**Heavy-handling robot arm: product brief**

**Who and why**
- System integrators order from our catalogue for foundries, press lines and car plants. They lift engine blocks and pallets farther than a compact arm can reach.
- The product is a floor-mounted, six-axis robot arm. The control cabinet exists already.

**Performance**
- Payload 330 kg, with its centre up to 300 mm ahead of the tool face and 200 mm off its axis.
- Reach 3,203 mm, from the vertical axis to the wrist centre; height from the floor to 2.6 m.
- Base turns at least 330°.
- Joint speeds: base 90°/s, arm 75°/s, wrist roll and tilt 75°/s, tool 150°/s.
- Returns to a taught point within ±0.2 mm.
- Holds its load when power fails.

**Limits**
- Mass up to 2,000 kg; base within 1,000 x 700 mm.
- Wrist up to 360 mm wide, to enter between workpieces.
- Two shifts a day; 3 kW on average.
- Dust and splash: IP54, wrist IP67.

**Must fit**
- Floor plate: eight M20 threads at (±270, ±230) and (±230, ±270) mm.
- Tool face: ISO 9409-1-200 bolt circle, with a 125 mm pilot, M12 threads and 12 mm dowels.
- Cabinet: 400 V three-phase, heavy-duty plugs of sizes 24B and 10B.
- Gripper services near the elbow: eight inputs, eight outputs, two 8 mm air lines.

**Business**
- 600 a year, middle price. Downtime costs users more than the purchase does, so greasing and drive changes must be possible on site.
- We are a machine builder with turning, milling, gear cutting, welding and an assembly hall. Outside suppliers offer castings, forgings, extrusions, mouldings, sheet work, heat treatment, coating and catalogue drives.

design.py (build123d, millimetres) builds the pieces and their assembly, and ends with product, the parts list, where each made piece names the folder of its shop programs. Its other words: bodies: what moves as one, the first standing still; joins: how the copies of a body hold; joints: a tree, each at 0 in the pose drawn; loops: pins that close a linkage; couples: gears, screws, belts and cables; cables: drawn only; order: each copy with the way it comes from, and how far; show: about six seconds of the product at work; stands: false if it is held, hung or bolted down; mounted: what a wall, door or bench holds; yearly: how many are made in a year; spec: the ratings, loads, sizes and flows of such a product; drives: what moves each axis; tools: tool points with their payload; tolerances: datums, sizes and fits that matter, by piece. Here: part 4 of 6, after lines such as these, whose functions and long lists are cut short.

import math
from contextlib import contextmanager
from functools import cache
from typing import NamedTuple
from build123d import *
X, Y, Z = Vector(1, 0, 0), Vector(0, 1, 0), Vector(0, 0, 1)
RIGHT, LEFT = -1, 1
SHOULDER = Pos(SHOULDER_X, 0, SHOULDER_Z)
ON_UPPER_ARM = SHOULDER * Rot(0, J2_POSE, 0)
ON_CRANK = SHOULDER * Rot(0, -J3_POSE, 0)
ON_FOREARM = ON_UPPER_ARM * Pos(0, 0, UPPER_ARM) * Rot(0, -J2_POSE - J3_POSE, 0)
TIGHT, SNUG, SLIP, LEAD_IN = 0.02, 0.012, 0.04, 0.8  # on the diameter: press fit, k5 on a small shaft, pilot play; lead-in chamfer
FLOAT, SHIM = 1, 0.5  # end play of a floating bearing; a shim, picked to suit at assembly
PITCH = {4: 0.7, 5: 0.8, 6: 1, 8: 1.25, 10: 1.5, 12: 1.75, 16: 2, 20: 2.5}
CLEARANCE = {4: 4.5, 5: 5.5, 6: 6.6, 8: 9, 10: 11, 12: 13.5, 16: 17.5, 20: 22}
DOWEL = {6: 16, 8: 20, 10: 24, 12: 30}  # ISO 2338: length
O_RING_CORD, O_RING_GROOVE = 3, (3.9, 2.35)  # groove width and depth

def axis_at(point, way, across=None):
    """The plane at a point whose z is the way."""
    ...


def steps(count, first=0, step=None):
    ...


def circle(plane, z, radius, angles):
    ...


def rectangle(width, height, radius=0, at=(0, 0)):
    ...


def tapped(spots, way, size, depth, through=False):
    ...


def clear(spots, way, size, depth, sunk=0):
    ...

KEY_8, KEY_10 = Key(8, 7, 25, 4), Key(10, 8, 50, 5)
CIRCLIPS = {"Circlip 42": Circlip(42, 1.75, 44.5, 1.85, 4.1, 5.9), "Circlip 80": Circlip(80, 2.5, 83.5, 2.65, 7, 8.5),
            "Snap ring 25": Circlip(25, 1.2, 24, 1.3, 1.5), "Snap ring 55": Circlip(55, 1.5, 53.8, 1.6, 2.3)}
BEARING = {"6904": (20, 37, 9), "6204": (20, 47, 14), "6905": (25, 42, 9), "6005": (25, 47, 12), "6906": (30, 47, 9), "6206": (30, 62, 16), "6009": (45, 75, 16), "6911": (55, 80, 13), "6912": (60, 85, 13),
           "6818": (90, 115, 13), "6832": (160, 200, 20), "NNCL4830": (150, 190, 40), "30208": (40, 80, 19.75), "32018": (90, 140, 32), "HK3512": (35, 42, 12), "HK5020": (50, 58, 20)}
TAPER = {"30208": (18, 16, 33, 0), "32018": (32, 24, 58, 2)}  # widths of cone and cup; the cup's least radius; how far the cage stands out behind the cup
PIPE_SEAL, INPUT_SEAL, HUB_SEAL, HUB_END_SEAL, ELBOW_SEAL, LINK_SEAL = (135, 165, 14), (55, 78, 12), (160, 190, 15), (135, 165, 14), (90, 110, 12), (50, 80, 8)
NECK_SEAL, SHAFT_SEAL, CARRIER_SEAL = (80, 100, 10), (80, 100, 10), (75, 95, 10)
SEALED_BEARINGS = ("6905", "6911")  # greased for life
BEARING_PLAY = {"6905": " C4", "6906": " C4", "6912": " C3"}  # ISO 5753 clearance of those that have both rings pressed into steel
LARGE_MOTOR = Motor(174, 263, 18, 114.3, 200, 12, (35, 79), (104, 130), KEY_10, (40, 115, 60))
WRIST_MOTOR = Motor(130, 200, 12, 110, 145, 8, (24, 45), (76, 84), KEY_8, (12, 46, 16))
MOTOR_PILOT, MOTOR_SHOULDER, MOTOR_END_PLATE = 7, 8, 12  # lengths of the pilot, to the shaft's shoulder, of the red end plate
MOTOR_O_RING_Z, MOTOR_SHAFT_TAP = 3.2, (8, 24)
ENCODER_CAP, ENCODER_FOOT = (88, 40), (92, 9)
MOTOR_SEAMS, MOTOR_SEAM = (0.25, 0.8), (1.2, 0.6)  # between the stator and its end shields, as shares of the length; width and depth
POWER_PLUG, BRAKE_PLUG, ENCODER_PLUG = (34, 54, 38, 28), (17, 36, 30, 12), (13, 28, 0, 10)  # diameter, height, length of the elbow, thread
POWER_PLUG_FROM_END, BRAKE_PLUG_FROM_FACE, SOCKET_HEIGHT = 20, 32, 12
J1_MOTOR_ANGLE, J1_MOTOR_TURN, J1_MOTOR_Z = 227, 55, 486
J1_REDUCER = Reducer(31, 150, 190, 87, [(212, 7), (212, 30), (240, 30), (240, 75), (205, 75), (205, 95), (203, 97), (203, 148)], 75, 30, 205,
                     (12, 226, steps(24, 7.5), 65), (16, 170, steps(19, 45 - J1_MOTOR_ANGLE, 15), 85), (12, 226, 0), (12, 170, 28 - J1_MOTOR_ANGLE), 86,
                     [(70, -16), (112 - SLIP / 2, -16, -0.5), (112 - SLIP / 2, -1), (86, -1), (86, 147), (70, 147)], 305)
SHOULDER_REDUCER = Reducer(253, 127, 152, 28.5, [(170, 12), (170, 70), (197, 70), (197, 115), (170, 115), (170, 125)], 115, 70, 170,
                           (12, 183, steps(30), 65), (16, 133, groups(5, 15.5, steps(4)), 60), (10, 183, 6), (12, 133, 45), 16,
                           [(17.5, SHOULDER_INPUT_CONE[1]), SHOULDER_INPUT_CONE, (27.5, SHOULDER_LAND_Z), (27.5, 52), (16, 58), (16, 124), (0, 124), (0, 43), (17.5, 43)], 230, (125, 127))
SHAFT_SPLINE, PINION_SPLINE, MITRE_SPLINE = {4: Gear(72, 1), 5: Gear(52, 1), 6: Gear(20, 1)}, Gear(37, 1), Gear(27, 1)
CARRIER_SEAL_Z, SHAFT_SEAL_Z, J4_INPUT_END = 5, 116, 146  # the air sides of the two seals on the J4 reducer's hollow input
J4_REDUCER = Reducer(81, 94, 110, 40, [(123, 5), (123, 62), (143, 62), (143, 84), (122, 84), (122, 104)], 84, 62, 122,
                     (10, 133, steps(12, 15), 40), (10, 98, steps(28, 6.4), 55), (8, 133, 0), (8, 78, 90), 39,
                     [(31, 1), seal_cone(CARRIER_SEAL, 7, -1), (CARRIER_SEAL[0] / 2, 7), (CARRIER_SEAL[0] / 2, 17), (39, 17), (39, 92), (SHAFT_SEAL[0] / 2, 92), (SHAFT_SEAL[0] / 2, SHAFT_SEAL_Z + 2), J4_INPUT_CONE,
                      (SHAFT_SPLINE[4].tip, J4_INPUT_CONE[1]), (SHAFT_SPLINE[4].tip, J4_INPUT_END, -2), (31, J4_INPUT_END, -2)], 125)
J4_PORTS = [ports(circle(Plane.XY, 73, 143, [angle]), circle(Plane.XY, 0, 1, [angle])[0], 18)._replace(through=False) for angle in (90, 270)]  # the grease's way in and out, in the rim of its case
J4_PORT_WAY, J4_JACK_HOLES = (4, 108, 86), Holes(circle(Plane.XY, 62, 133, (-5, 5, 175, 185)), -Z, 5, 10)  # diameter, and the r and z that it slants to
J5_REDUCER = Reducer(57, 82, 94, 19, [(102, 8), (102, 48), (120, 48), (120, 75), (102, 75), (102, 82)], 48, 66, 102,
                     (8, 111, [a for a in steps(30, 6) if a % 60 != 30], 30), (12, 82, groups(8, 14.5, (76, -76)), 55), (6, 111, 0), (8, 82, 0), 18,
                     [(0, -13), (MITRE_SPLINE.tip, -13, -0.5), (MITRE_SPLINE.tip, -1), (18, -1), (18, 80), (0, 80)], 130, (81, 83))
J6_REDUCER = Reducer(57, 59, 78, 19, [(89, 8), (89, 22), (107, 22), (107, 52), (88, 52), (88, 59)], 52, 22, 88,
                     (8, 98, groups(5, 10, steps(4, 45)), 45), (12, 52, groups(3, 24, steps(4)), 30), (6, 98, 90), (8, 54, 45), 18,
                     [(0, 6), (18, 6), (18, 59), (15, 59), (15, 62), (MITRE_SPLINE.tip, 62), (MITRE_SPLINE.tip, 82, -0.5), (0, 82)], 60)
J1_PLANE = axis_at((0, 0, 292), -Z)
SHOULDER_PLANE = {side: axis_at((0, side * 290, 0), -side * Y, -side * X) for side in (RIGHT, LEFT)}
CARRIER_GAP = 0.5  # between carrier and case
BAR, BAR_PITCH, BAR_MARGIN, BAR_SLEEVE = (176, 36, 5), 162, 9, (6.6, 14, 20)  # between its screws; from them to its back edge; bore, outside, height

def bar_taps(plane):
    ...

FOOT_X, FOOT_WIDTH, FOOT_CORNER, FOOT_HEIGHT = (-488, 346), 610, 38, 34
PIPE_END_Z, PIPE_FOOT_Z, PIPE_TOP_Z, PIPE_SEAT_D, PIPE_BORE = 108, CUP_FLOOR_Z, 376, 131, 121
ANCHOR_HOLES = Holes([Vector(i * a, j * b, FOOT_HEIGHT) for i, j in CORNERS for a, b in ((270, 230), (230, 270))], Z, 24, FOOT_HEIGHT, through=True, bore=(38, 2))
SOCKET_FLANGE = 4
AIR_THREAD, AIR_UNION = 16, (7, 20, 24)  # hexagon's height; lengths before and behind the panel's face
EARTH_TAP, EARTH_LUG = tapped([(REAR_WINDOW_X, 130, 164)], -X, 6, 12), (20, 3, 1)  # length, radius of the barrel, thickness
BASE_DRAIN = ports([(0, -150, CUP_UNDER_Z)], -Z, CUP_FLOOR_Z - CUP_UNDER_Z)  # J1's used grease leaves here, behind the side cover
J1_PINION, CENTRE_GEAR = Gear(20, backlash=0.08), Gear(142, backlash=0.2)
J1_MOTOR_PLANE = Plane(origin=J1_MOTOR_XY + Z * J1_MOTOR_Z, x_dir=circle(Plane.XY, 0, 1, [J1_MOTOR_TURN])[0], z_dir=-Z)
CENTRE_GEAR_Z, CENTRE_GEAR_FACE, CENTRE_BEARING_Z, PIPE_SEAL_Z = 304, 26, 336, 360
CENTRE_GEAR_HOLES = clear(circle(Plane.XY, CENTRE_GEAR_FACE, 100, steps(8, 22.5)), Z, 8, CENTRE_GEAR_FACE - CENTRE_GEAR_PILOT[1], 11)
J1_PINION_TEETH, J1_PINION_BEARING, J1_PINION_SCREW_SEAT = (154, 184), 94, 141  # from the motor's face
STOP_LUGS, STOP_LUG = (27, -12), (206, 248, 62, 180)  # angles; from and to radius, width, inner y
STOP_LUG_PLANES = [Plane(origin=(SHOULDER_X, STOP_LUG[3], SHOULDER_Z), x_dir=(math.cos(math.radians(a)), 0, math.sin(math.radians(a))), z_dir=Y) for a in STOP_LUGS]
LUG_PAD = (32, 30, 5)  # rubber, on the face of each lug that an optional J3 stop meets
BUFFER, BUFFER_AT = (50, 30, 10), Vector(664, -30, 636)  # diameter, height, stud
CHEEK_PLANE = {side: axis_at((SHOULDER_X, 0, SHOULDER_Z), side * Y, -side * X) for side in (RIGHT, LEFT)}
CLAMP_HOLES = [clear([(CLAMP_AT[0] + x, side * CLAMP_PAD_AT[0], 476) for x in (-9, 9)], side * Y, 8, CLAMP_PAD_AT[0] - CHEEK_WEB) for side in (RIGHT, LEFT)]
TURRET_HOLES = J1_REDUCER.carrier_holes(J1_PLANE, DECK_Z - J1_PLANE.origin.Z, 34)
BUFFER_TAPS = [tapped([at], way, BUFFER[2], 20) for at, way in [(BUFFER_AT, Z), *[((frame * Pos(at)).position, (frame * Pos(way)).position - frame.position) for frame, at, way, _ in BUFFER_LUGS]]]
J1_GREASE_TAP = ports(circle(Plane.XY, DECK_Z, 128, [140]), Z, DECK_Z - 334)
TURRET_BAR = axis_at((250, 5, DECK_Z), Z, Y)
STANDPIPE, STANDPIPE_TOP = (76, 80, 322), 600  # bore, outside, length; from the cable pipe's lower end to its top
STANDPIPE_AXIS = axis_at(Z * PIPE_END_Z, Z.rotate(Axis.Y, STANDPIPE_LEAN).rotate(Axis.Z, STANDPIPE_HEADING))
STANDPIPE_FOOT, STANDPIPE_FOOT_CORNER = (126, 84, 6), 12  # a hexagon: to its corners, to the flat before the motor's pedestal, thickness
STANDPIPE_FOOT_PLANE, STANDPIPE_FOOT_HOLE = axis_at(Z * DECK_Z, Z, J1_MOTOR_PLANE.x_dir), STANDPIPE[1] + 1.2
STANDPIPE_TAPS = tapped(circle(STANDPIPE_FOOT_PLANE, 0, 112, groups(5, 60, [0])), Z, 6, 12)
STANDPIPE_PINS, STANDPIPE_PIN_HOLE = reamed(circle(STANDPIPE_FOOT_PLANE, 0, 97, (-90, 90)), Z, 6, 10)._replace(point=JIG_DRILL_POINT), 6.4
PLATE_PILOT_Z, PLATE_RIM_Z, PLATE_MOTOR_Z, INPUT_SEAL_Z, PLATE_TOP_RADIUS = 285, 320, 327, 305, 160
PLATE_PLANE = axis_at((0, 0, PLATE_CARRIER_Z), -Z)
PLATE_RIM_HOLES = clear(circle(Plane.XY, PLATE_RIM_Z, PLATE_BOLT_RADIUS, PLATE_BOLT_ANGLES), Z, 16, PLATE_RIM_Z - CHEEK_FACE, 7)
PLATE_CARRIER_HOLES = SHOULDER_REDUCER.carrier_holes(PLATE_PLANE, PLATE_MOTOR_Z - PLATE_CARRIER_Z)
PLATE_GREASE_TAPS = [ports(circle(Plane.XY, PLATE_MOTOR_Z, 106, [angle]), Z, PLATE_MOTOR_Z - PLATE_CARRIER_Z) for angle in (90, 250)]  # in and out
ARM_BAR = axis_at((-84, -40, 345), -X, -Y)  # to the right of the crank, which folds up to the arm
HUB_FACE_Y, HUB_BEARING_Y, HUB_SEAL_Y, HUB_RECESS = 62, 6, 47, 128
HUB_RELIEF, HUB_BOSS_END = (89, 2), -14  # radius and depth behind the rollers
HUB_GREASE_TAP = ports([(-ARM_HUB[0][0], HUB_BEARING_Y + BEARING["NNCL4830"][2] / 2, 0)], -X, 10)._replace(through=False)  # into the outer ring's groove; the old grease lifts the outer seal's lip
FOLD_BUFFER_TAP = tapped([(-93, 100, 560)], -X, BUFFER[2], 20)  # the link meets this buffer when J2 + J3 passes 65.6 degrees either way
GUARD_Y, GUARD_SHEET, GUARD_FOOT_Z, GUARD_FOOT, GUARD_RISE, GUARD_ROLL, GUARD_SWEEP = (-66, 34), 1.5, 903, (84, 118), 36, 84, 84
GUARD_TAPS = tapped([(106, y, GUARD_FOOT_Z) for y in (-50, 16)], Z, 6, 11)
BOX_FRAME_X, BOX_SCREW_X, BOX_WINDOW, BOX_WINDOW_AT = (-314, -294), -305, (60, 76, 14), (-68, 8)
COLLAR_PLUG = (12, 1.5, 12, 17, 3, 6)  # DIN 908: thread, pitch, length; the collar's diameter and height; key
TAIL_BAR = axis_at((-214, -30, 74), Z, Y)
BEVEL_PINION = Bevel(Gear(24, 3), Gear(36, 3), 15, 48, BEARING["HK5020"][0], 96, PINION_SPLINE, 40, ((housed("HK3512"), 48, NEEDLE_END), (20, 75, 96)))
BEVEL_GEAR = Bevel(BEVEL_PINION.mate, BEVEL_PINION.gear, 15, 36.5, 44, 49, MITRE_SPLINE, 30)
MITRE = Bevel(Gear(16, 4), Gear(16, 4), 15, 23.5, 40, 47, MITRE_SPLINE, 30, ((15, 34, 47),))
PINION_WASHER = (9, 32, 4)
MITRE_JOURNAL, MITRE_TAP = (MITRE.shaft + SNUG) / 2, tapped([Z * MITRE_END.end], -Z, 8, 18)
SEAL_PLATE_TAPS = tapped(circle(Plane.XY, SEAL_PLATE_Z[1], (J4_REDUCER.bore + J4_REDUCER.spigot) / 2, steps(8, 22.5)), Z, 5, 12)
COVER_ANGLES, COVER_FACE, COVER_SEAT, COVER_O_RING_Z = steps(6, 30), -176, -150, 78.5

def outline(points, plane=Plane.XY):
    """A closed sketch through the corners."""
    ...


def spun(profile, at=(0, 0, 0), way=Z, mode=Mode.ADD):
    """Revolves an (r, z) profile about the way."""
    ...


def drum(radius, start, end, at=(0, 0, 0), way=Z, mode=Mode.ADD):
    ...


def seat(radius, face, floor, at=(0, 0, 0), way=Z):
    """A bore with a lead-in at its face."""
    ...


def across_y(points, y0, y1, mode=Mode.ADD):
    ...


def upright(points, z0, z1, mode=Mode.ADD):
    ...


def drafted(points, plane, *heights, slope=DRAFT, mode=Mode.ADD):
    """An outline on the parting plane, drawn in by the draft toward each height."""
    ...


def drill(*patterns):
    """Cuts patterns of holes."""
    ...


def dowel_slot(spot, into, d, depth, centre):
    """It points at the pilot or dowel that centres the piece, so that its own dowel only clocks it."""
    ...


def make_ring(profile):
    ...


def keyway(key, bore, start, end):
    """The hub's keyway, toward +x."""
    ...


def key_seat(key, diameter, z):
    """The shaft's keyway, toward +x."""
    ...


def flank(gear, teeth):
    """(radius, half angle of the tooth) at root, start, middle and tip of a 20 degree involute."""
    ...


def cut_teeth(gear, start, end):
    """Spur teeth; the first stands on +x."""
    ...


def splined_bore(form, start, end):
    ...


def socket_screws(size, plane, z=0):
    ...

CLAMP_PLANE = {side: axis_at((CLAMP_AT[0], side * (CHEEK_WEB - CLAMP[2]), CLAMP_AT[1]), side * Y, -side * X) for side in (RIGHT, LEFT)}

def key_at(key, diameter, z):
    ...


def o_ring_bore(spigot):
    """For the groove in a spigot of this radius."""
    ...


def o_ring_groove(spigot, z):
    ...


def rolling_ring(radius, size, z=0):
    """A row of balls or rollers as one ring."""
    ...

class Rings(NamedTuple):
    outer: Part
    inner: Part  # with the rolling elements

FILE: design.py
@cache
def bearing(number):
    """It stands on z = 0."""
    bore, outside, width = BEARING[number]
    r, room = bore / 2, (outside - bore) / 2
    if number.startswith("HK"):
        return Rings(make_ring(((r + 0.6, 0), (r + room, 0, -0.4), (r + room, width, -0.4), (r + 0.6, width), (r + 0.6, width - 1), (r + 2.05, width - 1), (r + 2.05, 1), (r + 0.6, 1))),
                     make_ring(tuple(rectangle(2, width - 2.1, 0, (r + 1, width / 2)))))
    if number.startswith("NN"):
        return Rings(make_ring(((r + 0.7 * room, 0), (r + room, 0, -1), (r + room, width, -1), (r + 0.7 * room, width))),
                     make_ring(((r, 0, -1), (r + 0.38 * room, 0), (r + 0.38 * room, 3), (r + 0.7 * room - 0.05, 3), (r + 0.7 * room - 0.05, width - 3), (r + 0.38 * room, width - 3), (r + 0.38 * room, width), (r, width, -1))))
    if number in TAPER:
        cone, cup, small, cage = TAPER[number]
        front, raceway = width - cone, lambda z, gap=0.05: (small + 0.26 * z - gap, z)
        return Rings(make_ring((raceway(0, 0), (r + room, 0, -1), (r + room, cup), raceway(cup, 0))),
                     make_ring(((r, front), (r + 0.2 * room, front), (r + 0.2 * room, front + 2), (small - 4, front + 2), (small - 4, -cage), (small - 2, -cage), (small - 2, 3), raceway(3), raceway(cup - 1),
                                (r + 0.45 * room, 0.9 * width), (r + 0.45 * room, width), (r, width, -1))))
    ball = min(0.56 * room, 0.6 * width)
    with BuildPart() as outer:
        spun(rectangle(0.3 * room, width, -0.3, (r + 0.85 * room, width / 2)))
        spun(rolling_ring(r + room / 2, ball + 0.1, width / 2), mode=Mode.SUBTRACT)
    with BuildPart() as inner:
        spun(rectangle(0.3 * room, width, -0.3, (r + 0.15 * room, width / 2)))
        spun(rolling_ring(r + room / 2, ball, width / 2))
    return Rings(outer.part, inner.part)


@cache
def bevel_gear(bevel):
    """Its apex is at the origin and its hub toward +z."""
    gear, mate, face, front, hub, back, spline, _, seats = bevel
    angle, cone = math.atan2(gear.teeth, mate.teeth), math.hypot(gear.radius, mate.radius)
    sin, cos, toe = math.sin(angle), math.cos(angle), 1 - face / cone
    heel = lambda rise, f=1: (f * (gear.radius + rise * cos), f * (mate.radius - rise * sin))
    tip, root = gear.module, -1.25 * gear.module
    rim = max(heel(1.5 * root)[1], front + 7)
    gap = []
    for radius, half in flank(gear, gear.teeth / cos) + [(gear.radius / cos + 1.3 * tip, flank(gear, gear.teeth / cos)[-1][1])]:
        (r, z), turn = heel(radius - gear.radius / cos), math.pi / gear.teeth - half / cos
        point = Vector(r * math.cos(turn), r * math.sin(turn), z)
        gap.append(point * (cone / point.dot(Vector(sin, 0, cos))))
    gap += [Vector(p.X, -p.Y, p.Z) for p in reversed(gap)]
    near, far = ([p * f for p in gap] for f in (toe - 0.12, 1.1))
    space = Solid(Shell([Face(Wire.make_polygon(side)) for side in (near, far, *[(near[k - 1], near[k], far[k], far[k - 1]) for k in range(len(gap))])])).fix()
    with BuildPart() as part:
        spun([(0, front), (heel(1.3 * root, toe)[0] - 1, front), heel(1.3 * root, toe), heel(tip, toe), heel(tip), heel(1.5 * root), (hub / 2, rim + 1), (hub / 2, back - SHIM, -LEAD_IN), (0, back - SHIM)])
        with PolarLocations(0, gear.teeth, 270 / gear.teeth):
            add(space, mode=Mode.SUBTRACT)
        splined_bore(spline, 0, back)
        for radius, start, end in seats:
            drum(radius, start, end, mode=Mode.SUBTRACT)
    return part.part


# ================================================================ bought: motors and reducers
def octagon(size, radius=3):
    return [(p.X, p.Y, radius) for p in circle(Plane.XY, 0, size / 2 / math.cos(math.pi / 8), steps(8, 22.5))]


def motor_sockets(motor):
    """The planes of the power, brake and encoder sockets, with their thread diameters."""
    return [(axis_at((0, -motor.size / 2, POWER_PLUG_FROM_END + MOTOR_END_PLATE - motor.length), -Y, Z), POWER_PLUG[3]), (axis_at((0, -motor.size / 2, -BRAKE_PLUG_FROM_FACE), -Y, -Z), BRAKE_PLUG[3]),
            (axis_at((0, -0.42 * motor.size, -motor.length - 20), -Y, Z), ENCODER_PLUG[3])]


@cache
def servo_motor(motor):
    """Its parts by name."""
    (shaft, shaft_length), (rotor_d, stack) = motor.shaft, motor.rotor
    inside, journal, end = motor.size / 2 - 8, shaft / 2 + 3, MOTOR_END_PLATE - motor.length
    stack_front, stack_rear = -motor.flange - 28, -motor.flange - 28 - stack
    brake_front, brake_rear = stack_rear - 22, end + 14
    disc = (brake_front + brake_rear) / 2
    with BuildPart() as housing:
        upright(rectangle(motor.size, motor.size, -0.06 * motor.size), -motor.flange, 0)
        upright(octagon(motor.size - 0.4), end, -motor.flange)
        spun([(0, 0), (motor.pilot / 2 - SLIP / 2, 0), (motor.pilot / 2 - SLIP / 2, MOTOR_PILOT, -0.5), (0, MOTOR_PILOT)])
        o_ring_groove(motor.pilot / 2, MOTOR_O_RING_Z)
        for share in MOTOR_SEAMS:
            seam = outline(octagon(motor.size + 2), Plane.XY.offset(-share * motor.length)) - outline(octagon(motor.size - 0.4 - 2 * MOTOR_SEAM[1]), Plane.XY.offset(-share * motor.length))
            extrude(seam, MOTOR_SEAM[0], mode=Mode.SUBTRACT)
        spun([(0, 10), (journal + 0.5, 10), (journal + 0.5, -2), (journal + 16, -2), (journal + 16, -14), (journal + 12, -14), (journal + 12, -motor.flange - 6), (inside, -motor.flange - 6), (inside, brake_rear), (journal + 16, brake_rear), (journal + 16, end), (0, end)], mode=Mode.SUBTRACT)
        for plane, d in motor_sockets(motor)[:2]:
            drum(d / 2, -2, SOCKET_HEIGHT, plane.origin, plane.z_dir)
        drill(clear(motor.bolts(Plane.XY, -motor.flange), -Z, motor.screw, motor.flange))
    with BuildPart() as rotor:
        spun([(0, shaft_length), (shaft / 2, shaft_length, -0.5), (shaft / 2, MOTOR_SHOULDER), (journal, MOTOR_SHOULDER), (journal, -14.05), (journal + 3, -14.05), (journal + 3, stack_front), (rotor_d / 2, stack_front), (rotor_d / 2, stack_rear),
              (journal + 3, stack_rear), (journal + 3, disc + 2), (inside - 12, disc + 2), (inside - 12, disc - 2), (journal + 3, disc - 2), (journal + 3, end + 12.05), (journal, end + 12.05), (journal, end), (6, end), (6, end - 24), (26, end - 24), (26, end - 25), (0, end - 25)])
        key_seat(motor.key, shaft, motor_key_z(motor))
        drum(MOTOR_SHAFT_TAP[0] / 2, shaft_length - MOTOR_SHAFT_TAP[1], shaft_length, mode=Mode.SUBTRACT)
    with BuildPart() as cap:
        upright(octagon(motor.size - 0.4), -motor.length, end)
        drafted(octagon(ENCODER_CAP[0], 6), Plane.XY.offset(-motor.length), -ENCODER_CAP[1], slope=4)
        chamfer(cap.edges().group_by(Axis.Z)[0], 3)
        upright(rectangle(ENCODER_FOOT[0], ENCODER_FOOT[0], -10), -motor.length - ENCODER_FOOT[1], -motor.length)
        plane, d = motor_sockets(motor)[2]
        upright(rectangle(44, 40, 4, (0, plane.origin.Y + 20)), -motor.length - 34, -motor.length)
        drum(d / 2, -2, SOCKET_HEIGHT, plane.origin, plane.z_dir)
        drum(34, -motor.length - ENCODER_CAP[1] + 5, end, mode=Mode.SUBTRACT)
        for radius, z in ((0.47 * motor.size, -motor.length), (ENCODER_CAP[0] / 2 + 6, -motor.length - ENCODER_FOOT[1])):
            for p in circle(Plane.XY, z, radius, steps(4, 22.5 if z == -motor.length else 45)):
                spun([(0, 9), (4.5, 9), (4.5, -3, -0.8), (2, -3), (2, -1), (0, -1)], p)
    stator = ((rotor_d / 2 + 0.8, stack_front), (rotor_d / 2 + 4, stack_front), (rotor_d / 2 + 4, stack_front + 16, -3), (inside - 4, stack_front + 16, -3), (inside - 4, stack_front), (inside, stack_front),
              (inside, stack_rear), (inside - 4, stack_rear), (inside - 4, stack_rear - 16, -3), (rotor_d / 2 + 4, stack_rear - 16, -3), (rotor_d / 2 + 4, stack_rear), (rotor_d / 2 + 0.8, stack_rear))
    brake = ((journal + 6, brake_front), (inside, brake_front), (inside, brake_rear), (journal + 17, brake_rear), (journal + 17, disc - 2.2), (inside - 10, disc - 2.2), (inside - 10, disc + 2.2), (journal + 6, disc + 2.2))
    board = ((0, end - 27), (20, end - 27), (20, end - 30), (34, end - 30), (34, end - 31.6), (0, end - 31.6))
    return {"housing": housing.part, "stator": make_ring(stator), "rotor": rotor.part, "brake": make_ring(brake), "encoder board": make_ring(board), "cap": cap.part,
            "bearing": make_ring(tuple(rectangle(15.95, 12, 0, (journal + 8.025, 0))))}


def motor_key_z(motor):
    return MOTOR_SHOULDER + 4 + motor.key.length / 2


def motor_bearings(motor):
    return [Pos(0, 0, -8), Pos(0, 0, MOTOR_END_PLATE - motor.length + 6)]


@cache
def plug(size):
    """A round plug that screws onto a motor's socket; its elbow points to +x."""
    d, height, elbow, thread = size
    with BuildPart() as part:
        spun([(thread / 2, 0), (d / 2, 0, -0.8), (d / 2, 0.32 * height, -0.8), (0.4 * d, 0.34 * height), (0.4 * d, 0.5 * height), (0.46 * d, 0.52 * height), (0.46 * d, height, -0.15 * d), (0, height), (0, SOCKET_HEIGHT), (thread / 2, SOCKET_HEIGHT)])
        if elbow:
            spun([(0, 0), (0.36 * d, 0), (0.36 * d, 0.6 * elbow), (0.41 * d, 0.62 * elbow), (0.41 * d, 0.85 * elbow), (0.28 * d, elbow), (0, elbow)], Z * (height - 0.45 * d), X)
    return part.part


ECCENTRIC = 1.5


def crank_circle(reducer):
    return (reducer.bore + reducer.sun) / 2 - 1


def o_ring_z(reducer):
    return reducer.seat + reducer.inward * 3.5


def carrier_taps(reducer):
    size, radius, angles, _ = reducer.carrier_bolts
    return tapped(circle(Plane.XY, 0, radius, angles), -Z, size, min(round(0.27 * reducer.length), 28))

@cache
def cycloidal(name):
    """A reducer's parts by name; teeth, lobes, ring pins and its own lip seal are left out, and discs and crankshafts ride with the carrier."""
    reducer = REDUCERS[name]
    length, bore, room, sun = reducer.length, reducer.bore, reducer.bore - reducer.hole, reducer.sun
    at = lambda share: round(share * length, 1)
    journal, post, ball = round(0.14 * room), round(0.22 * room), round(0.1 * length)
    cranks, posts = (circle(Plane.XY, 0, crank_circle(reducer), steps(3, first)) for first in (0, 60))
    size, radius, angles, _ = reducer.case_bolts
    flange = [z for r, z in reducer.case if r > radius]
    outer_face = min(flange) if reducer.inward > 0 else max(flange)
    with BuildPart() as case:
        spun([(bore, reducer.case[0][1]), *[(r - SLIP / 2 * (r == reducer.spigot), z) for r, z in reducer.case], (bore, reducer.case[-1][1])])
        if reducer.lid:
            drum(bore + 4, *reducer.lid)
        o_ring_groove(reducer.spigot, o_ring_z(reducer))
        way, thickness = Z * -reducer.inward, abs(outer_face - reducer.seat)
        drill(clear(circle(Plane.XY, outer_face, radius, angles), way, size, thickness, abs(outer_face - reducer.head)))
        if reducer is J5_REDUCER:
            drill(clear(circle(Plane.XY, outer_face, radius, COVER_ANGLES), way, size, thickness))
            o_ring_groove(reducer.spigot, COVER_O_RING_Z)
            for p in circle(Plane.XY, 0, crank_circle(reducer), steps(3, 60)):  # the grease passes to the round cover's plug
                drum(post, *reducer.lid, p, mode=Mode.SUBTRACT)
        if reducer is J4_REDUCER:
            drill(SEAL_PLATE_TAPS, J4_JACK_HOLES, *J4_PORTS)
            for port in J4_PORTS:
                start, end = port.spots[0] - port.way * port.depth, port.way * J4_PORT_WAY[1] + Z * J4_PORT_WAY[2]
                drum(J4_PORT_WAY[0] / 2, 0, (end - start).length, start, (end - start).normalized(), Mode.SUBTRACT)
        pin = reducer.case_pin_hole(Plane.XY)
        dowel_slot(pin.spots[0], pin.way, pin.d, pin.depth, Z * reducer.seat)
        for race in main_bearings(reducer):
            spun(rolling_ring(bore, ball + 0.1), race.position, mode=Mode.SUBTRACT)
    with BuildPart() as carrier:
        spun([(reducer.hole, 0), (bore - CARRIER_GAP, 0, -0.5), (bore - CARRIER_GAP, at(0.32)), (reducer.hole, at(0.32))])
        spun([(sun + 0.05, at(0.63)), (bore - CARRIER_GAP, at(0.63)), (bore - CARRIER_GAP, at(0.85)), (sun + 0.05, at(0.85))])
        spun(rectangle(6.1, at(0.08) + 0.1, 0, (sun, at(0.74))), mode=Mode.SUBTRACT)
        spun(rectangle(O_RING_GROOVE[0], 2 * O_RING_GROOVE[1], 0, ((reducer.ring + O_RING_CORD) / 2, 0)), mode=Mode.SUBTRACT)
        for port in PLATE_GREASE_TAPS if reducer is SHOULDER_REDUCER else ():
            drum(4, 0, length, PLATE_PLANE.to_local_coords(port.spots[0] - Z * port.depth), mode=Mode.SUBTRACT)
        if reducer is J4_REDUCER:
            seat(CARRIER_SEAL[1] / 2, 0, CARRIER_SEAL_Z + CARRIER_SEAL[2])
        for p in posts:
            drum(post, at(0.32), at(0.63), p)
        for p in cranks:
            drum(journal, at(0.28), length, p, mode=Mode.SUBTRACT)
        taps, pin = carrier_taps(reducer), reducer.carrier_pin_hole(Plane.XY)
        with Locations(*taps.spots):
            Cylinder(taps.d / 2, 2 * taps.depth, mode=Mode.SUBTRACT)
        dowel_slot(pin.spots[0], pin.way, pin.d, pin.depth, Vector())
        for race in main_bearings(reducer):
            spun(rolling_ring(bore, ball), race.position, mode=Mode.SUBTRACT)
    with BuildPart() as disc:
        spun(rectangle(room - 5, at(0.14), 0, (reducer.hole + room / 2 - 0.5, 0)))
        for spots, hole in ((cranks, journal + 2), (posts, post + ECCENTRIC + 0.5)):
            with Locations(*spots):
                Cylinder(hole, length, mode=Mode.SUBTRACT)
    with BuildPart() as crankshaft:
        drum(journal, at(0.28), at(0.87))
        drum(crank_circle(reducer) - sun - 0.5, at(0.87), at(0.97))
        with Locations(*disc_places(reducer)):
            Cylinder(journal + 2, at(0.14))
    with BuildPart() as input_gear:
        spun(reducer.input)
        spun(rectangle(4, at(0.08), 0, (sun + 1, at(0.74))))
        if name in INPUT_TAPS:
            drill(INPUT_TAPS[name])
        if name in INPUT_KEYWAYS:
            keyway(*INPUT_KEYWAYS[name])
        if name in INPUT_SPLINES:
            form = INPUT_SPLINES[name]
            cut_teeth(form, *sorted(p[1] for p in reducer.input if p[0] == form.tip))
    return {"case": case.part, "carrier": carrier.part, "disc": disc.part, "crankshaft": crankshaft.part, "main bearing": make_ring(tuple(rolling_ring(bore, ball))), "input gear": input_gear.part}


def main_bearings(reducer):
    return [Pos(0, 0, share * reducer.length) for share in (0.22, 0.74)]


def disc_places(reducer):
    return [Pos(side * ECCENTRIC, 0, share * reducer.length) for side, share in ((1, 0.4), (-1, 0.55))]


def crank_places(reducer):
    return [Pos(p) for p in circle(Plane.XY, 0, crank_circle(reducer), steps(3))]


REDUCERS = {"J1 reducer": J1_REDUCER, "Shoulder reducer": SHOULDER_REDUCER, "J4 reducer": J4_REDUCER, "J5 reducer": J5_REDUCER, "J6 reducer": J6_REDUCER}
INPUT_TAPS = {"J1 reducer": tapped([(p.X, p.Y, J1_REDUCER.input[0][1]) for p in CENTRE_GEAR_HOLES.spots], -Z, 8, 15, True),
              "J5 reducer": MITRE_TAP._replace(spots=[Z * J5_REDUCER.input[0][1]]), "J6 reducer": MITRE_TAP._replace(spots=[Z * J6_REDUCER.input[-1][1]], way=Z)}
INPUT_KEYWAYS = {"Shoulder reducer": (KEY_10, LARGE_MOTOR.shaft[0], SHOULDER_REDUCER.input[0][1], 30)}
INPUT_SPLINES = {"J4 reducer": SHAFT_SPLINE[4], "J5 reducer": MITRE_SPLINE, "J6 reducer": MITRE_SPLINE}


# ================================================================ bought: sockets and fittings
@cache
def rectangular_socket(size):
    """A heavy-duty socket under its hinged lid, with a locking lever; also the battery box."""
    (width, length), height = size.flange, size.height
    with BuildPart() as socket:
        upright(rectangle(width, length, 5), 0, SOCKET_FLANGE)
        upright(rectangle(width - 5, length - 24, 4), SOCKET_FLANGE, height - 12)
        drafted(rectangle(width - 1, length - 21, 6), Plane.XY.offset(height - 12), 12, slope=10)
        drum(3.5, 18 - length / 2, length / 2 - 18, (3.5 - width / 2, 0, height - 14), Y)
        upright(rectangle(size.window[0] - 1, size.window[1] - 1, 3), -size.behind, 0)
        for side in (-1, 1):
            across_y([(-7, 12, 3), (7, 12, 3), (5, height - 4, 3), (-5, height - 4, 3)], side * (length / 2 - 13), side * (length / 2 - 8))
        drill(clear(socket_screws(size, Plane.XY, SOCKET_FLANGE), Z, 4, SOCKET_FLANGE))
    return socket.part


def hexagon_fitting(flats, body, profile=None, bore=0):
    with BuildPart() as fitting:
        with BuildSketch():
            RegularPolygon(flats / 2, 6, major_radius=False)
        extrude(amount=body)
        if profile:
            spun(profile)
        if bore:
            Cylinder(bore / 2, 8 * body, mode=Mode.SUBTRACT)
    return fitting.part


def grease_nipple():
    return hexagon_fitting(11, 3, [(0, -5.5), (5, -5.5, -0.6), (5, 1), (3, 1), (2.5, 5.5), (3.25, 7), (3.25, 8), (1.6, 10.5), (0, 10.5)])


def air_fitting():
    """A bulkhead union with a push-in socket at each end."""
    (body, front, behind), r = AIR_UNION, AIR_TUBE / 2
    return hexagon_fitting(19, body, [(0, 16 - behind), (r, 16 - behind), (r, -behind), (7, -behind, -1), (7, 4 - behind), (AIR_THREAD / 2, 4 - behind), (AIR_THREAD / 2, 1), (7, 1), (7, front, -1), (r, front), (r, body), (0, body)], 6)


def lock_nut():
    return hexagon_fitting(19, 2.5, bore=AIR_THREAD)


def cable_entry(place, opening):
    """A split rubber plug that fills an opening under z = 0, with a hole for each cable that passes it."""
    holes = [(at.X, at.Y, cable["d"]) for cable in CABLES for _, spot, _ in cable["through"] if abs((at := (place.inverse() * Pos(*spot)).position).Z) < 0.02 and at.length < PIPE_BORE / 2]
    depth, rim, squeeze = ENTRY
    with BuildPart() as entry:
        for wider, height in ((squeeze, -depth), (rim, rim)):
            with BuildSketch():
                offset(opening, amount=wider)
            extrude(amount=height)
        for x, y, d in holes:
            drum(d / 2, -depth, rim, (x, y, 0), mode=Mode.SUBTRACT)
    return entry.part


def earth_lug():
    length, barrel, thickness = EARTH_LUG
    with BuildPart() as lug:
        upright(rectangle(length, 12, 5, (4, 0)), 0, thickness)
        drum(barrel, length / 2, length, Z * (barrel + 0.2), X)
        Cylinder(CLEARANCE[6] / 2, 4 * thickness, mode=Mode.SUBTRACT)
    return lug.part


def buffer():
    d, height, stud = BUFFER
    return make_ring(((0, -18), (stud / 2, -18, -0.6), (stud / 2, 0), (d / 2, 0), (d / 2, height, 3), (0, height)))


def grease_plug():
    with BuildPart() as part:
        spun([(0, 0), (5, 0, -0.6), (5, -8, -0.6), (0, -8)])
        with BuildSketch():
            RegularPolygon(2.5, 6, major_radius=False)
        extrude(amount=-4, mode=Mode.SUBTRACT)
    return part.part


def collar_plug():
    d, _, length, collar, height, key = COLLAR_PLUG
    with BuildPart() as part:
        spun([(0, -length), (d / 2, -length, -1), (d / 2, 0), (collar / 2, 0), (collar / 2, height, -0.5), (0, height)])
        with BuildSketch(Plane.XY.offset(height)):
            RegularPolygon(key / 2, 6, major_radius=False)
        extrude(amount=-7, mode=Mode.SUBTRACT)
    return part.part


# ================================================================ bill of materials
YELLOW, DARK_GREY, GREY, BLACK, RED = "#fbd500 paint", "#4b4b4d paint", "#8b8b8d paint", "#17171a paint", "#c8283c plastic"
DUCTILE, GREY_IRON, CAST_ALUMINIUM = "ductile iron", "cast iron", "aluminium A356"
SHAFT_STEEL, PIN_STEEL, GEAR_STEEL, SHEET_STEEL = "steel C45", "alloy steel 42CrMo4", "case-hardening steel 16MnCr5", "steel DC01"
MADE = [(GREY_IRON, DARK_GREY, ["Base"]), (GREY_IRON, YELLOW, ["Counterweight"]),
        (DUCTILE, YELLOW, ["Turret", "Shoulder plate", "Upper arm", "Crank", "Link", "Forearm", "Neck", "Tilting housing"]),
        (CAST_ALUMINIUM, YELLOW, ["Gear case", "Gear cover", "Round cover", "Motor plate"]),
        (PIN_STEEL, "blackened steel", ["Elbow pin", "Link pin"]), (SHAFT_STEEL, "blackened steel", ["Link spacer", "Link washer", "Tool flange"]),
        ("structural steel S355", "steel", ["J4 shaft", "J5 shaft", "J6 shaft"]), (SHAFT_STEEL, "steel", ["Cartridge", "Cone spacer", "Cable pipe"]),
        (GEAR_STEEL, "steel", ["J1 pinion", "Centre gear", "J4 pinion", "J5 pinion", "J6 pinion", "J4 gear", "J5 gear", "J6 gear", "Pinion shaft", "Mitre shaft", "Cross shaft", "Idler gear", "Seal ring"]),
        (SHEET_STEEL, DARK_GREY, ["Side cover", "Connector panel"]), (SHEET_STEEL, GREY, ["Zero plate", "Tail cover", "Neck plate", "Cable guard", "Cable clamp", "Harness bar"]),
        (SHEET_STEEL, YELLOW, ["Connector box", "Box end", "Connector plate"]), (SHEET_STEEL, BLACK, ["Elbow cap"]),
        ("aluminium 6061-T6", "aluminium", ["Seal plate"]), (PIN_STEEL, "steel", ["J4 spline sleeve", "J5 spline sleeve", "J6 spline sleeve"]), ("rubber NBR", "black rubber", ["Lug pad"]),
        (SHEET_STEEL, BLACK, ["Pivot cap"]), ("mild steel S235", BLACK, ["Standpipe", "Standpipe foot"])]
PIECES = {name: {"folder": name.lower().replace(" ", "_"), "material": material, "finish": finish} for material, finish, names in MADE for name in names}
MOTORS = {"Large motor": LARGE_MOTOR, "Wrist motor": WRIST_MOTOR}
UNIT_KG = {"Large motor": 34, "Wrist motor": 14, "J1 reducer": 135, "Shoulder reducer": 80, "J4 reducer": 28, "J5 reducer": 20, "J6 reducer": 12}
MOTOR_PARTS = {"housing": (0.2, "aluminium", BLACK), "stator": (0.38, "steel", "copper"), "rotor": (0.25, "steel", "steel"), "brake": (0.14, "steel", "steel"),
               "bearing": (0.005, "steel", "steel"), "encoder board": (0.002, "FR4", "green plastic"), "cap": (0.018, "PA66", RED)}  # share of the mass, material, finish
REDUCER_PARTS = {"case": (0.3, BLACK), "carrier": (0.36, BLACK), "disc": (0.08, "steel"), "crankshaft": (0, "steel"), "main bearing": (0, "steel"), "input gear": (0, "steel")}  # 0: by its volume
BEVEL_GEARS = {"Bevel pinion": BEVEL_PINION, "Bevel gear": BEVEL_GEAR, "Mitre gear": MITRE}
SHIM_OUTSIDE = {30: 42, 40: 50, 90: 110}
PLUGS = {"Power plug": POWER_PLUG, "Brake plug": BRAKE_PLUG, "Encoder plug": ENCODER_PLUG}
COVER_WASHER, ANCHOR_WASHER, TOOTHED_WASHER = (8.4, 21, 4), (21, 37, 3), (6.4, 11, 0.7)
ENTRY = (8, 4, 0.5)  # how far a cable entry goes in; its rim; how far it is squeezed
DECK_ENTRY = STANDPIPE_AXIS.offset(STANDPIPE_TOP).location, Circle(STANDPIPE[0] / 2)
BOX_ENTRY = ON_FOREARM * axis_at((BOX_FRAME_X[0], *BOX_WINDOW_AT), -X).location, outline(rectangle(*BOX_WINDOW))
ANCHOR_LENGTH = FOOT_HEIGHT - ANCHOR_HOLES.bore[1] + ANCHOR_WASHER[2]  # down to the floor; the 30 mm in the floor plate are left out


def thread(d, pitch, start, end, male=False):
    return {"male": male, "d": d, "pitch": pitch, "from": list(Vector(start)), "to": list(Vector(end))}


def threads_of(holes):
    return [thread(holes.d, holes.pitch, p, p - holes.way * holes.depth) for p in holes.spots]


def buy(piece, name, material="steel", finish="steel", **more):
    PIECES[piece] = {"bought": name, "material": material, "finish": finish, **more}
    return piece


for unit, motor in MOTORS.items():
    name = f"AC servo motor {motor.size} mm, 400 V, {motor.torque[0]} N m, with 90 V brake of {motor.torque[2]} N m and absolute encoder"
    for part, (share, material, finish) in MOTOR_PARTS.items():
        buy(f"{unit} {part}", name, material, finish, grams=round(1000 * UNIT_KG[unit] * share))
    sockets = [thread(d, 1, at.origin, at.origin + at.z_dir * SOCKET_HEIGHT, True) for at, d in motor_sockets(motor)]
    PIECES[f"{unit} housing"]["threads"], PIECES[f"{unit} cap"]["threads"] = sockets[:2], sockets[2:]
    PIECES[f"{unit} rotor"]["threads"] = threads_of(tapped([Z * motor.shaft[1]], Z, *MOTOR_SHAFT_TAP))
for unit, reducer in REDUCERS.items():
    for part, (share, finish) in REDUCER_PARTS.items():
        buy(f"{unit} {part}", f"two-stage cycloidal reducer {2 * max(reducer.case)[0]} mm, {reducer.ratio}:1" + ", tilting moment 24 kN m" * (unit == "J1 reducer"), finish=finish, **({"grams": round(1000 * UNIT_KG[unit] * share)} if share else {}))
    PIECES[f"{unit} carrier"]["threads"] = threads_of(carrier_taps(reducer))
    PIECES[f"{unit} input gear"]["threads"] = threads_of(INPUT_TAPS[unit]) if unit in INPUT_TAPS else []
PIECES["J4 reducer case"]["threads"] = [one for holes in (SEAL_PLATE_TAPS, *J4_PORTS) for one in threads_of(holes)]
for piece, (gear, mate, *_) in BEVEL_GEARS.items():
    buy(piece, f"case-hardened and ground bevel gear with splined bore, module {gear.module}, {gear.teeth} teeth, for {mate.teeth} teeth")
for piece, clip in CIRCLIPS.items():
    buy(piece, "{} {} x {}, groove {} x {}".format("bore circlip DIN 472" if clip.lug else "shaft circlip, snap ring WR", *clip), "spring steel", "blackened steel", flexible=True)
for (piece, size), (at, d) in zip(PLUGS.items(), motor_sockets(LARGE_MOTOR)):
    buy(piece, f"keyed circular {piece.lower()} M{d}, IP67", "aluminium", BLACK, threads=[thread(d, 1, Z * 0, Z * SOCKET_HEIGHT)])
buy("Power socket", "heavy-duty modular connector socket size 24B, 500 V: 9 x 40 A, 16 x 16 A, 12 x 10 A and earth", "aluminium", GREY, grams=450)
buy("Signal socket", "heavy-duty connector socket with lid, size 10B, 42 poles, 10 A", "aluminium", GREY, grams=220)
buy("Elbow socket", "heavy-duty connector socket with lid, size 6B, 24 poles, 10 A", "aluminium", GREY, grams=170)
buy("Battery box", "battery box with four D cells, 6 V, and a 0.5 A fuse", "ABS", "black plastic", grams=750)
buy("Grease nipple", "grease nipple DIN 71412 A M10x1", finish="zinc steel", threads=[thread(10, 1, Z * 0, Z * -5.5, True)])
buy("Grease plug", "screw plug DIN 906 M10x1", finish="blackened steel", threads=[thread(10, 1, Z * 0, Z * -8, True)])
buy("Collar plug", "screw plug DIN 908 M12x1.5", finish="blackened steel", threads=[thread(*COLLAR_PLUG[:2], Z * 0, Z * -COLLAR_PLUG[2], True)])
buy("Lock nut", "hex lock nut M16x1, 19 across flats, 2.5 high", "brass", "nickel", threads=[thread(AIR_THREAD, 1, Z * 0, Z * 2.5)])
buy("Earth lug", "crimp ring terminal M6 for 6 mm2", "copper", "tin")
buy("Toothed washer", "toothed lock washer DIN 6798 A 6.4", finish="zinc steel")
buy("Bar sleeve", "spacer sleeve {} x {} x {}".format(*BAR_SLEEVE), finish="zinc steel")
buy("Air fitting", "push-in bulkhead union M16x1 for 8 mm tube at both ends", "brass", "nickel", threads=[thread(AIR_THREAD, 1, Z * 0, Z * (4 - AIR_UNION[2]), True)])
buy("Buffer", f"polyurethane buffer {BUFFER[0]} x {BUFFER[1]} with M{BUFFER[2]} stud", "polyurethane", "black rubber", threads=[thread(BUFFER[2], PITCH[BUFFER[2]], Z * 0, Z * -18, True)])
buy("Deck entry", f"split cable entry {STANDPIPE[0]} mm, IP54", "rubber EPDM", "black rubber")
buy("Box entry", "split cable entry {} x {}, IP54".format(*BOX_WINDOW), "rubber EPDM", "black rubber")
buy("Pinion washer", "clamping washer 9 x 32 x 4")
buy("Cover washer", "heavy washer DIN 7349 8.4 x 21 x 4", finish="blackened steel")
buy("Anchor screw", "socket head anchor screw M20 for the floor plate", finish="blackened steel")
buy("Anchor washer", "ISO7089 M20", finish="blackened steel")

# ================================================================ order of assembly
# Screws are of class 12.9, and go in with thread locker. Liquid gasket seals the flat joints of motor plate, gear case, gear cover, elbow caps, pivot cap, standpipe foot and connector box, and the pipe's seat.
# Seals, dowels, keys and the reducers' input journals are sold to press in or on; they are drawn at their nominal size
PLACES, BODIES, JOINS, STEPS = {}, {}, [], [[]]
WORLD = Location()


def point(frame, *p):
    return [round(v, 4) for v in (frame * Pos(*p)).position]


def toward(frame, way):
    return [round(v, 6) for v in (frame * Pos(way)).position - frame.position]


def on_axis(frame, at, way):
    return frame * axis_at(at, way).location


def copies(piece, body, *places):
    """Notes copies of a piece on a body, and gives their names."""
    names = [f"{piece}-{len(PLACES.get(piece, [])) + k + 1}" for k in range(len(places))]
    PLACES.setdefault(piece, []).extend(places)
    BODIES.setdefault(body, []).extend(names)
    return names


def put(names, frame, way, travel, then=()):
    """then: further moves outward, on the floor's axes."""
    first = toward(frame, way)
    STEPS[-1].append({"put": names, **({} if not STEPS[-1] else {"path": [list(move) for move in (Vector(first) * travel, *then)]} if then else {"from": first, "travel": travel})})


def press(copy, *hosts):
    JOINS.extend([copy, host, "press"] for host in hosts)


def fit(piece, body, place, way=Z, travel=150, pressed=()):
    """Puts one copy on; the way it comes from is in its own frame."""
    name, = copies(piece, body, place)
    put([name], place, way, travel)
    press(name, *pressed)
    return name


@contextmanager
def group(name, frame, way, travel, then=()):
    """What is fitted inside is built aside, and put on as one."""
    STEPS.append([])
    yield
    inside = STEPS.pop()
    STEPS[-1].append({"group": name, "steps": inside})
    put(["@" + name], frame, way, travel, then)


def fit_all(piece, body, places, travel, then=()):
    names = copies(piece, body, *places)
    put(names, places[0], Z, travel, then)
    return names


def bolt(size, length, body, frame, seats, then=()):
    piece = buy(f"Screw M{size}x{length}", f"ISO4762 M{size}x{length}", finish="blackened steel")
    return fit_all(piece, body, [frame * at for at in seats], length + (12 if then else 5), then)


def bolt_sheet(length, body, frame, taps, thickness):
    """Screws through something of this thickness into the tapped holes."""
    return bolt(taps.d, length, body, frame, [at * Pos(0, 0, thickness) for at in taps.seats()])


def pin(body, frame, holes, host):
    piece = buy(f"Dowel {holes.d}x{DOWEL[holes.d]}", f"ISO2338 {holes.d}x{DOWEL[holes.d]}")
    for name in fit_all(piece, body, [frame * at * Pos(0, 0, -DOWEL[holes.d] / 2) for at in holes.seats()], DOWEL[holes.d]):
        press(name, host)


def fit_key(key, body, frame, diameter, z, shaft):
    piece = buy(f"Key {key.w}x{key.h}x{key.length}", f"parallel key DIN 6885 A {key.w} x {key.h} x {key.length}")
    return fit(piece, body, frame * key_at(key, diameter, z), X, 10, [shaft])


def fit_bearing(number, place, outer_body, inner_body, way=Z, travel=100, housing=None, shaft=None):
    """Gives the names of its outer and inner ring. Without a housing to be pressed into, the outer ring floats in an H7 seat."""
    kind = {"H": "needle bearing", "3": "taper roller bearing", "N": "double-row full-complement cylindrical roller bearing", "6": "ball bearing"}[number[0]]
    name = "{} {}, {} x {} x {}".format(kind, number + "-2RS" * (number in SEALED_BEARINGS) + BEARING_PLAY.get(number, ""), *BEARING[number])
    rings = [copies(buy(f"Bearing {number} {ring}", name), body, place)[0] for ring, body in (("outer", outer_body), ("inner", inner_body))]
    put(rings, place, way, travel)
    for ring, host in zip(rings, (housing, shaft)):
        press(ring, *filter(None, [host]))
    return rings


def fit_seal(size, body, place, housing, way=Z, travel=100):
    return fit(buy("Seal {}x{}x{}".format(*size), "shaft seal DIN 3760 A {} x {} x {} NBR".format(*size), "NBR rubber", "black rubber"), body, place, way, travel, [housing])


def fit_shim(bore, body, place, way=Z):
    size = f"{bore}x{SHIM_OUTSIDE[bore]}"
    fit(buy(f"Shim {size}", f"shim DIN 988 {size}x{SHIM}"), body, place, way, 80)


def fit_o_ring(bore, body, place, way, cord=O_RING_CORD, travel=100):
    return fit(buy(f"O-ring {bore}", f"ORING {bore}x{cord}", "NBR rubber", "black rubber"), body, place, way, travel)


def fit_motor(unit, place, body, rotor_body, turn=0, bearing_bodies=()):
    """The motor with its O-ring and key; gives the names of its parts, and where its rotor stands."""
    motor, shaft = MOTORS[unit], place * Rot(0, 0, turn)
    places = {"rotor": [(rotor_body, shaft)], "bearing": zip((*bearing_bodies, body, body), [place * at for at in motor_bearings(motor)])}
    parts = {part: [copies(f"{unit} {part}", *on)[0] for on in places.get(part, [(body, place)])] for part in MOTOR_PARTS}
    put(sum(parts.values(), []), place, Z, 0)
    fit_o_ring(o_ring_bore(motor.pilot / 2), body, place * Pos(0, 0, MOTOR_O_RING_Z), Z)
    fit_key(motor.key, rotor_body, shaft, motor.shaft[0], motor_key_z(motor), parts["rotor"][0])
    return {part: names[0] for part, names in parts.items()}, shaft


def bolt_motor(unit, place, body, length):
    motor = MOTORS[unit]
    bolt(motor.screw, length, body, place, [axis_at(p, -Z).location for p in motor.bolts(Plane.XY, -motor.flange)])


def plug_in(unit, place, body):
    for piece, (at, d) in zip(PLUGS, motor_sockets(MOTORS[unit])):
        fit_all(piece, body, [place * at.location], SOCKET_HEIGHT + 5)


def fit_reducer(unit, place, case_body, carrier_body, input_body, turn=0, case_place=None):
    """The reducer with its O-rings; gives the names of its parts."""
    reducer = REDUCERS[unit]
    places = {"case": [place.inverse() * (case_place or place)], "disc": disc_places(reducer), "crankshaft": crank_places(reducer), "main bearing": main_bearings(reducer), "input gear": [Rot(0, 0, turn)]}
    bodies = {"case": case_body, "input gear": input_body}
    parts = {part: copies(f"{unit} {part}", bodies.get(part, carrier_body), *[place * at for at in places.get(part, [WORLD])]) for part in REDUCER_PARTS}
    put(sum(parts.values(), []), place, Z, 0)
    fit_o_ring(o_ring_bore(reducer.spigot), case_body, place * Pos(0, 0, o_ring_z(reducer)), Z * reducer.inward)
    fit_o_ring(reducer.ring, carrier_body, place * Pos(0, 0, O_RING_GROOVE[1] - O_RING_CORD / 2), -Z)
    return {part: names[0] for part, names in parts.items()}


def bolt_case(reducer, body, frame, plane):
    bolt(reducer.case_bolts[0], reducer.case_bolts[3], body, frame, reducer.case_seats(plane))


def bolt_carrier(reducer, body, frame, holes, then=()):
    bolt(reducer.carrier_bolts[0], reducer.carrier_bolts[3], body, frame, holes.seats(), then)


def fit_bevel(piece, body, place, pilot=None):
    """A bevel gear on the shim that sets its backlash, clamped by a washer and a screw."""
    bevel = BEVEL_GEARS[piece]
    fit_shim(bevel.shaft, body, place * Pos(0, 0, bevel.back - SHIM), -Z)
    gear = fit(piece, body, place, -Z, 40, filter(None, [pilot]))
    end = on_axis(place, Z * bevel.front, -Z)
    fit("Pinion washer", body, end, Z, 10)
    bolt(MITRE_TAP.d, 20, body, end, [Pos(0, 0, PINION_WASHER[2])])
    return gear


def fit_bar(body, frame, plane, raised=False):
    """A harness bar, flat on the casting or raised on two sleeves."""
    height = BAR_SLEEVE[2] * raised
    if raised:
        fit_all("Bar sleeve", body, [frame * at for at in bar_taps(plane).seats()], 10)
    fit("Harness bar", body, frame * plane.offset(height).location, Z, 120 if body == "base" else 20)
    bolt_sheet(35 if raised else 14, body, frame, bar_taps(plane), height + BAR[2])


def fit_air_fittings(body, frame, holes):
    fit_all("Air fitting", body, [frame * at for at in holes.seats()], 25)
    fit_all("Lock nut", body, [frame * on_axis(at, -Z * holes.depth, -Z) for at in holes.seats()], 10)


def fit_socket(piece, size, body, place):
    fit(piece, body, place, Z, 40)
    bolt(4, 8, body, place, [Pos(p) for p in socket_screws(size, Plane.XY, SOCKET_FLANGE)])


def screw_in(piece, body, frame, taps):
    fit_all(piece, body, [frame * at for at in taps.seats()], 25)


MOTOR, REDUCER, GEAR, MOTOR_AT = {}, {}, {}, {}  # by axis: the copies that drive it, and where its motor stands

# ---------------------------------------------------------------- J1: base, reducer, centre gear, turret, motor
base = fit("Base", "base", WORLD)
screw_in("Grease plug", "base", WORLD, BASE_DRAIN)
fit_all("Anchor washer", "base", ANCHOR_HOLES.seats(), 10)
anchors = fit_all("Anchor screw", "base", [at * Pos(0, 0, ANCHOR_WASHER[2]) for at in ANCHOR_HOLES.seats()], ANCHOR_LENGTH + 5)
fit("Cable pipe", "base", WORLD, pressed=[base])
pin("base", WORLD, J1_REDUCER.case_pin_hole(J1_PLANE), base)
with group("J1 reducer", WORLD, Z, 300):
    REDUCER[1] = fit_reducer("J1 reducer", J1_PLANE.location, "base", "turret", "centre gear", -J1_MOTOR_ANGLE)
bolt_case(J1_REDUCER, "base", WORLD, J1_PLANE)

place = Pos(0, 0, CENTRE_GEAR_Z) * Rot(0, 0, J1_MOTOR_ANGLE)
centre_gear = fit("Centre gear", "centre gear", place)
bolt(8, 25, "centre gear", place, CENTRE_GEAR_HOLES.seats())
fit_bearing("6832", Pos(0, 0, CENTRE_BEARING_Z), "turret", "centre gear", shaft=centre_gear)
with group("turret", WORLD, Z, 150):
    turret = fit("Turret", "turret", WORLD)
    fit_seal(PIPE_SEAL, "turret", on_axis(WORLD, Z * (PIPE_SEAL_Z + PIPE_SEAL[2]), -Z), turret)
    pin("turret", WORLD, J1_REDUCER.carrier_pin_hole(J1_PLANE), turret)
    for taps in BUFFER_TAPS:
        screw_in("Buffer", "turret", WORLD, taps)
    screw_in("Grease nipple", "turret", WORLD, J1_GREASE_TAP)
    for plane, side in zip(STOP_LUG_PLANES, (-1, 1)):
        place = on_axis(plane.location, (sum(STOP_LUG[:2]) / 2, side * STOP_LUG[2] / 2, LUG_PAD[1] / 2), side * Y)
        JOINS.append([fit("Lug pad", "turret", place, Z, 10), turret, "glue"])
bolt_carrier(J1_REDUCER, "turret", WORLD, TURRET_HOLES)
pin("turret", WORLD, STANDPIPE_PINS, turret)
with group("standpipe", WORLD, Z, 30, [STANDPIPE_FOOT_PLANE.x_dir * 20, Z * 100]):  # its foot goes in under the motor's plate
    standpipe_foot = fit("Standpipe foot", "turret", STANDPIPE_FOOT_PLANE.location)
    standpipe = fit("Standpipe", "turret", DECK_ENTRY[0] * Pos(0, 0, -STANDPIPE[2]), Z, 30)
    JOINS.append([standpipe, standpipe_foot, "weld"])  # a MIG fillet of 2 all round, in a jig that sets the lean
bolt_sheet(16, "turret", WORLD, STANDPIPE_TAPS, STANDPIPE_FOOT[2])
fit("Deck entry", "turret", DECK_ENTRY[0], Z, 30, [standpipe])
fit_bar("turret", WORLD, TURRET_BAR, True)
MOTOR_AT[1] = J1_MOTOR_PLANE.location
with group("J1 motor", WORLD, Z, 250):
    MOTOR[1], place = fit_motor("Large motor", MOTOR_AT[1], "turret", "J1 rotor", J1_MOTOR_TURN - J1_MOTOR_ANGLE + 180 - 180 / J1_PINION.teeth)
    GEAR["J1 pinion"] = fit("J1 pinion", "J1 rotor", place)
    bolt(8, 80, "J1 rotor", place, [Pos(0, 0, J1_PINION_SCREW_SEAT)])
    fit_bearing("6009", place * Pos(0, 0, J1_PINION_BEARING), "turret", "J1 rotor", shaft=GEAR["J1 pinion"])
bolt_motor("Large motor", MOTOR_AT[1], "turret", 35)
plug_in("Large motor", MOTOR_AT[1], "turret")
for (side, plane), holes in zip(CLAMP_PLANE.items(), CLAMP_HOLES):
    fit("Cable clamp", "turret", plane.location, -Z, 250)
    bolt(8, 35, "turret", WORLD, holes.seats())

# ---------------------------------------------------------------- J2 and J3: upper arm and crank go between the cheeks, the drives through them
with group("upper arm and crank", WORLD, Z, 700):
    upper_arm = fit("Upper arm", "upper arm", ON_UPPER_ARM)
    _, hub_ring = fit_bearing("NNCL4830", on_axis(SHOULDER, Y * HUB_BEARING_Y, Y), "upper arm", "crank", housing=upper_arm)
    fit_seal(HUB_SEAL, "upper arm", on_axis(SHOULDER, Y * HUB_SEAL_Y, Y), upper_arm)
    crank = fit("Crank", "crank", ON_CRANK, Y, 200, [hub_ring])  # the press backs the inner ring through the second seal's bore
    fit_seal(HUB_END_SEAL, "upper arm", on_axis(SHOULDER, Y * (HUB_BEARING_Y - HUB_RELIEF[1] - HUB_END_SEAL[2]), Y), upper_arm, -Z, 200)
    screw_in("Grease nipple", "upper arm", ON_UPPER_ARM, HUB_GREASE_TAP)
    fit("Cable guard", "upper arm", ON_UPPER_ARM, Z, 300)
    bolt_sheet(10, "upper arm", ON_UPPER_ARM, GUARD_TAPS, GUARD_SHEET)
    fit_bar("upper arm", ON_UPPER_ARM, ARM_BAR)
    screw_in("Buffer", "upper arm", ON_UPPER_ARM, FOLD_BUFFER_TAP)
for axis, side, body, frame, host in ((2, RIGHT, "upper arm", ON_UPPER_ARM, upper_arm), (3, LEFT, "crank", ON_CRANK, crank)):
    plane, cheek = SHOULDER_PLANE[side], CHEEK_PLANE[side].location
    pin(body, frame, SHOULDER_REDUCER.case_pin_hole(plane), host)
    with group(f"J{axis} reducer", cheek, Z, 200):
        REDUCER[axis] = fit_reducer("Shoulder reducer", SHOULDER * plane.location, body, "turret", f"J{axis} rotor", 180, frame * plane.location)
    bolt_case(SHOULDER_REDUCER, body, frame, plane)
    with group(f"J{axis} plate", cheek, Z, 80):
        plate = fit("Shoulder plate", "turret", cheek)
        fit_seal(INPUT_SEAL, "turret", on_axis(cheek, Z * (INPUT_SEAL_Z + INPUT_SEAL[2]), -Z), plate, -Z)
        pin("turret", cheek, SHOULDER_REDUCER.carrier_pin_hole(PLATE_PLANE), plate)
    bolt_carrier(SHOULDER_REDUCER, "turret", cheek, PLATE_CARRIER_HOLES)
    bolt(16, 40, "turret", cheek, PLATE_RIM_HOLES.seats())
    for piece, port in zip(("Grease nipple", "Grease plug"), PLATE_GREASE_TAPS):
        screw_in(piece, "turret", cheek, port)
    MOTOR_AT[axis] = cheek * axis_at(Z * PLATE_MOTOR_Z, -Z, -X).location
    with group(f"J{axis} motor", cheek, Z, 120):
        MOTOR[axis], _ = fit_motor("Large motor", MOTOR_AT[axis], "turret", f"J{axis} rotor")
    bolt_motor("Large motor", MOTOR_AT[axis], "turret", 35)

# ---------------------------------------------------------------- elbow, link and counterweight
forearm = fit("Forearm", "forearm", ON_FOREARM, Z, 350)
fit_bar("forearm", ON_FOREARM, TAIL_BAR)
fit("Box entry", "forearm", BOX_ENTRY[0], Z, 200, [forearm])
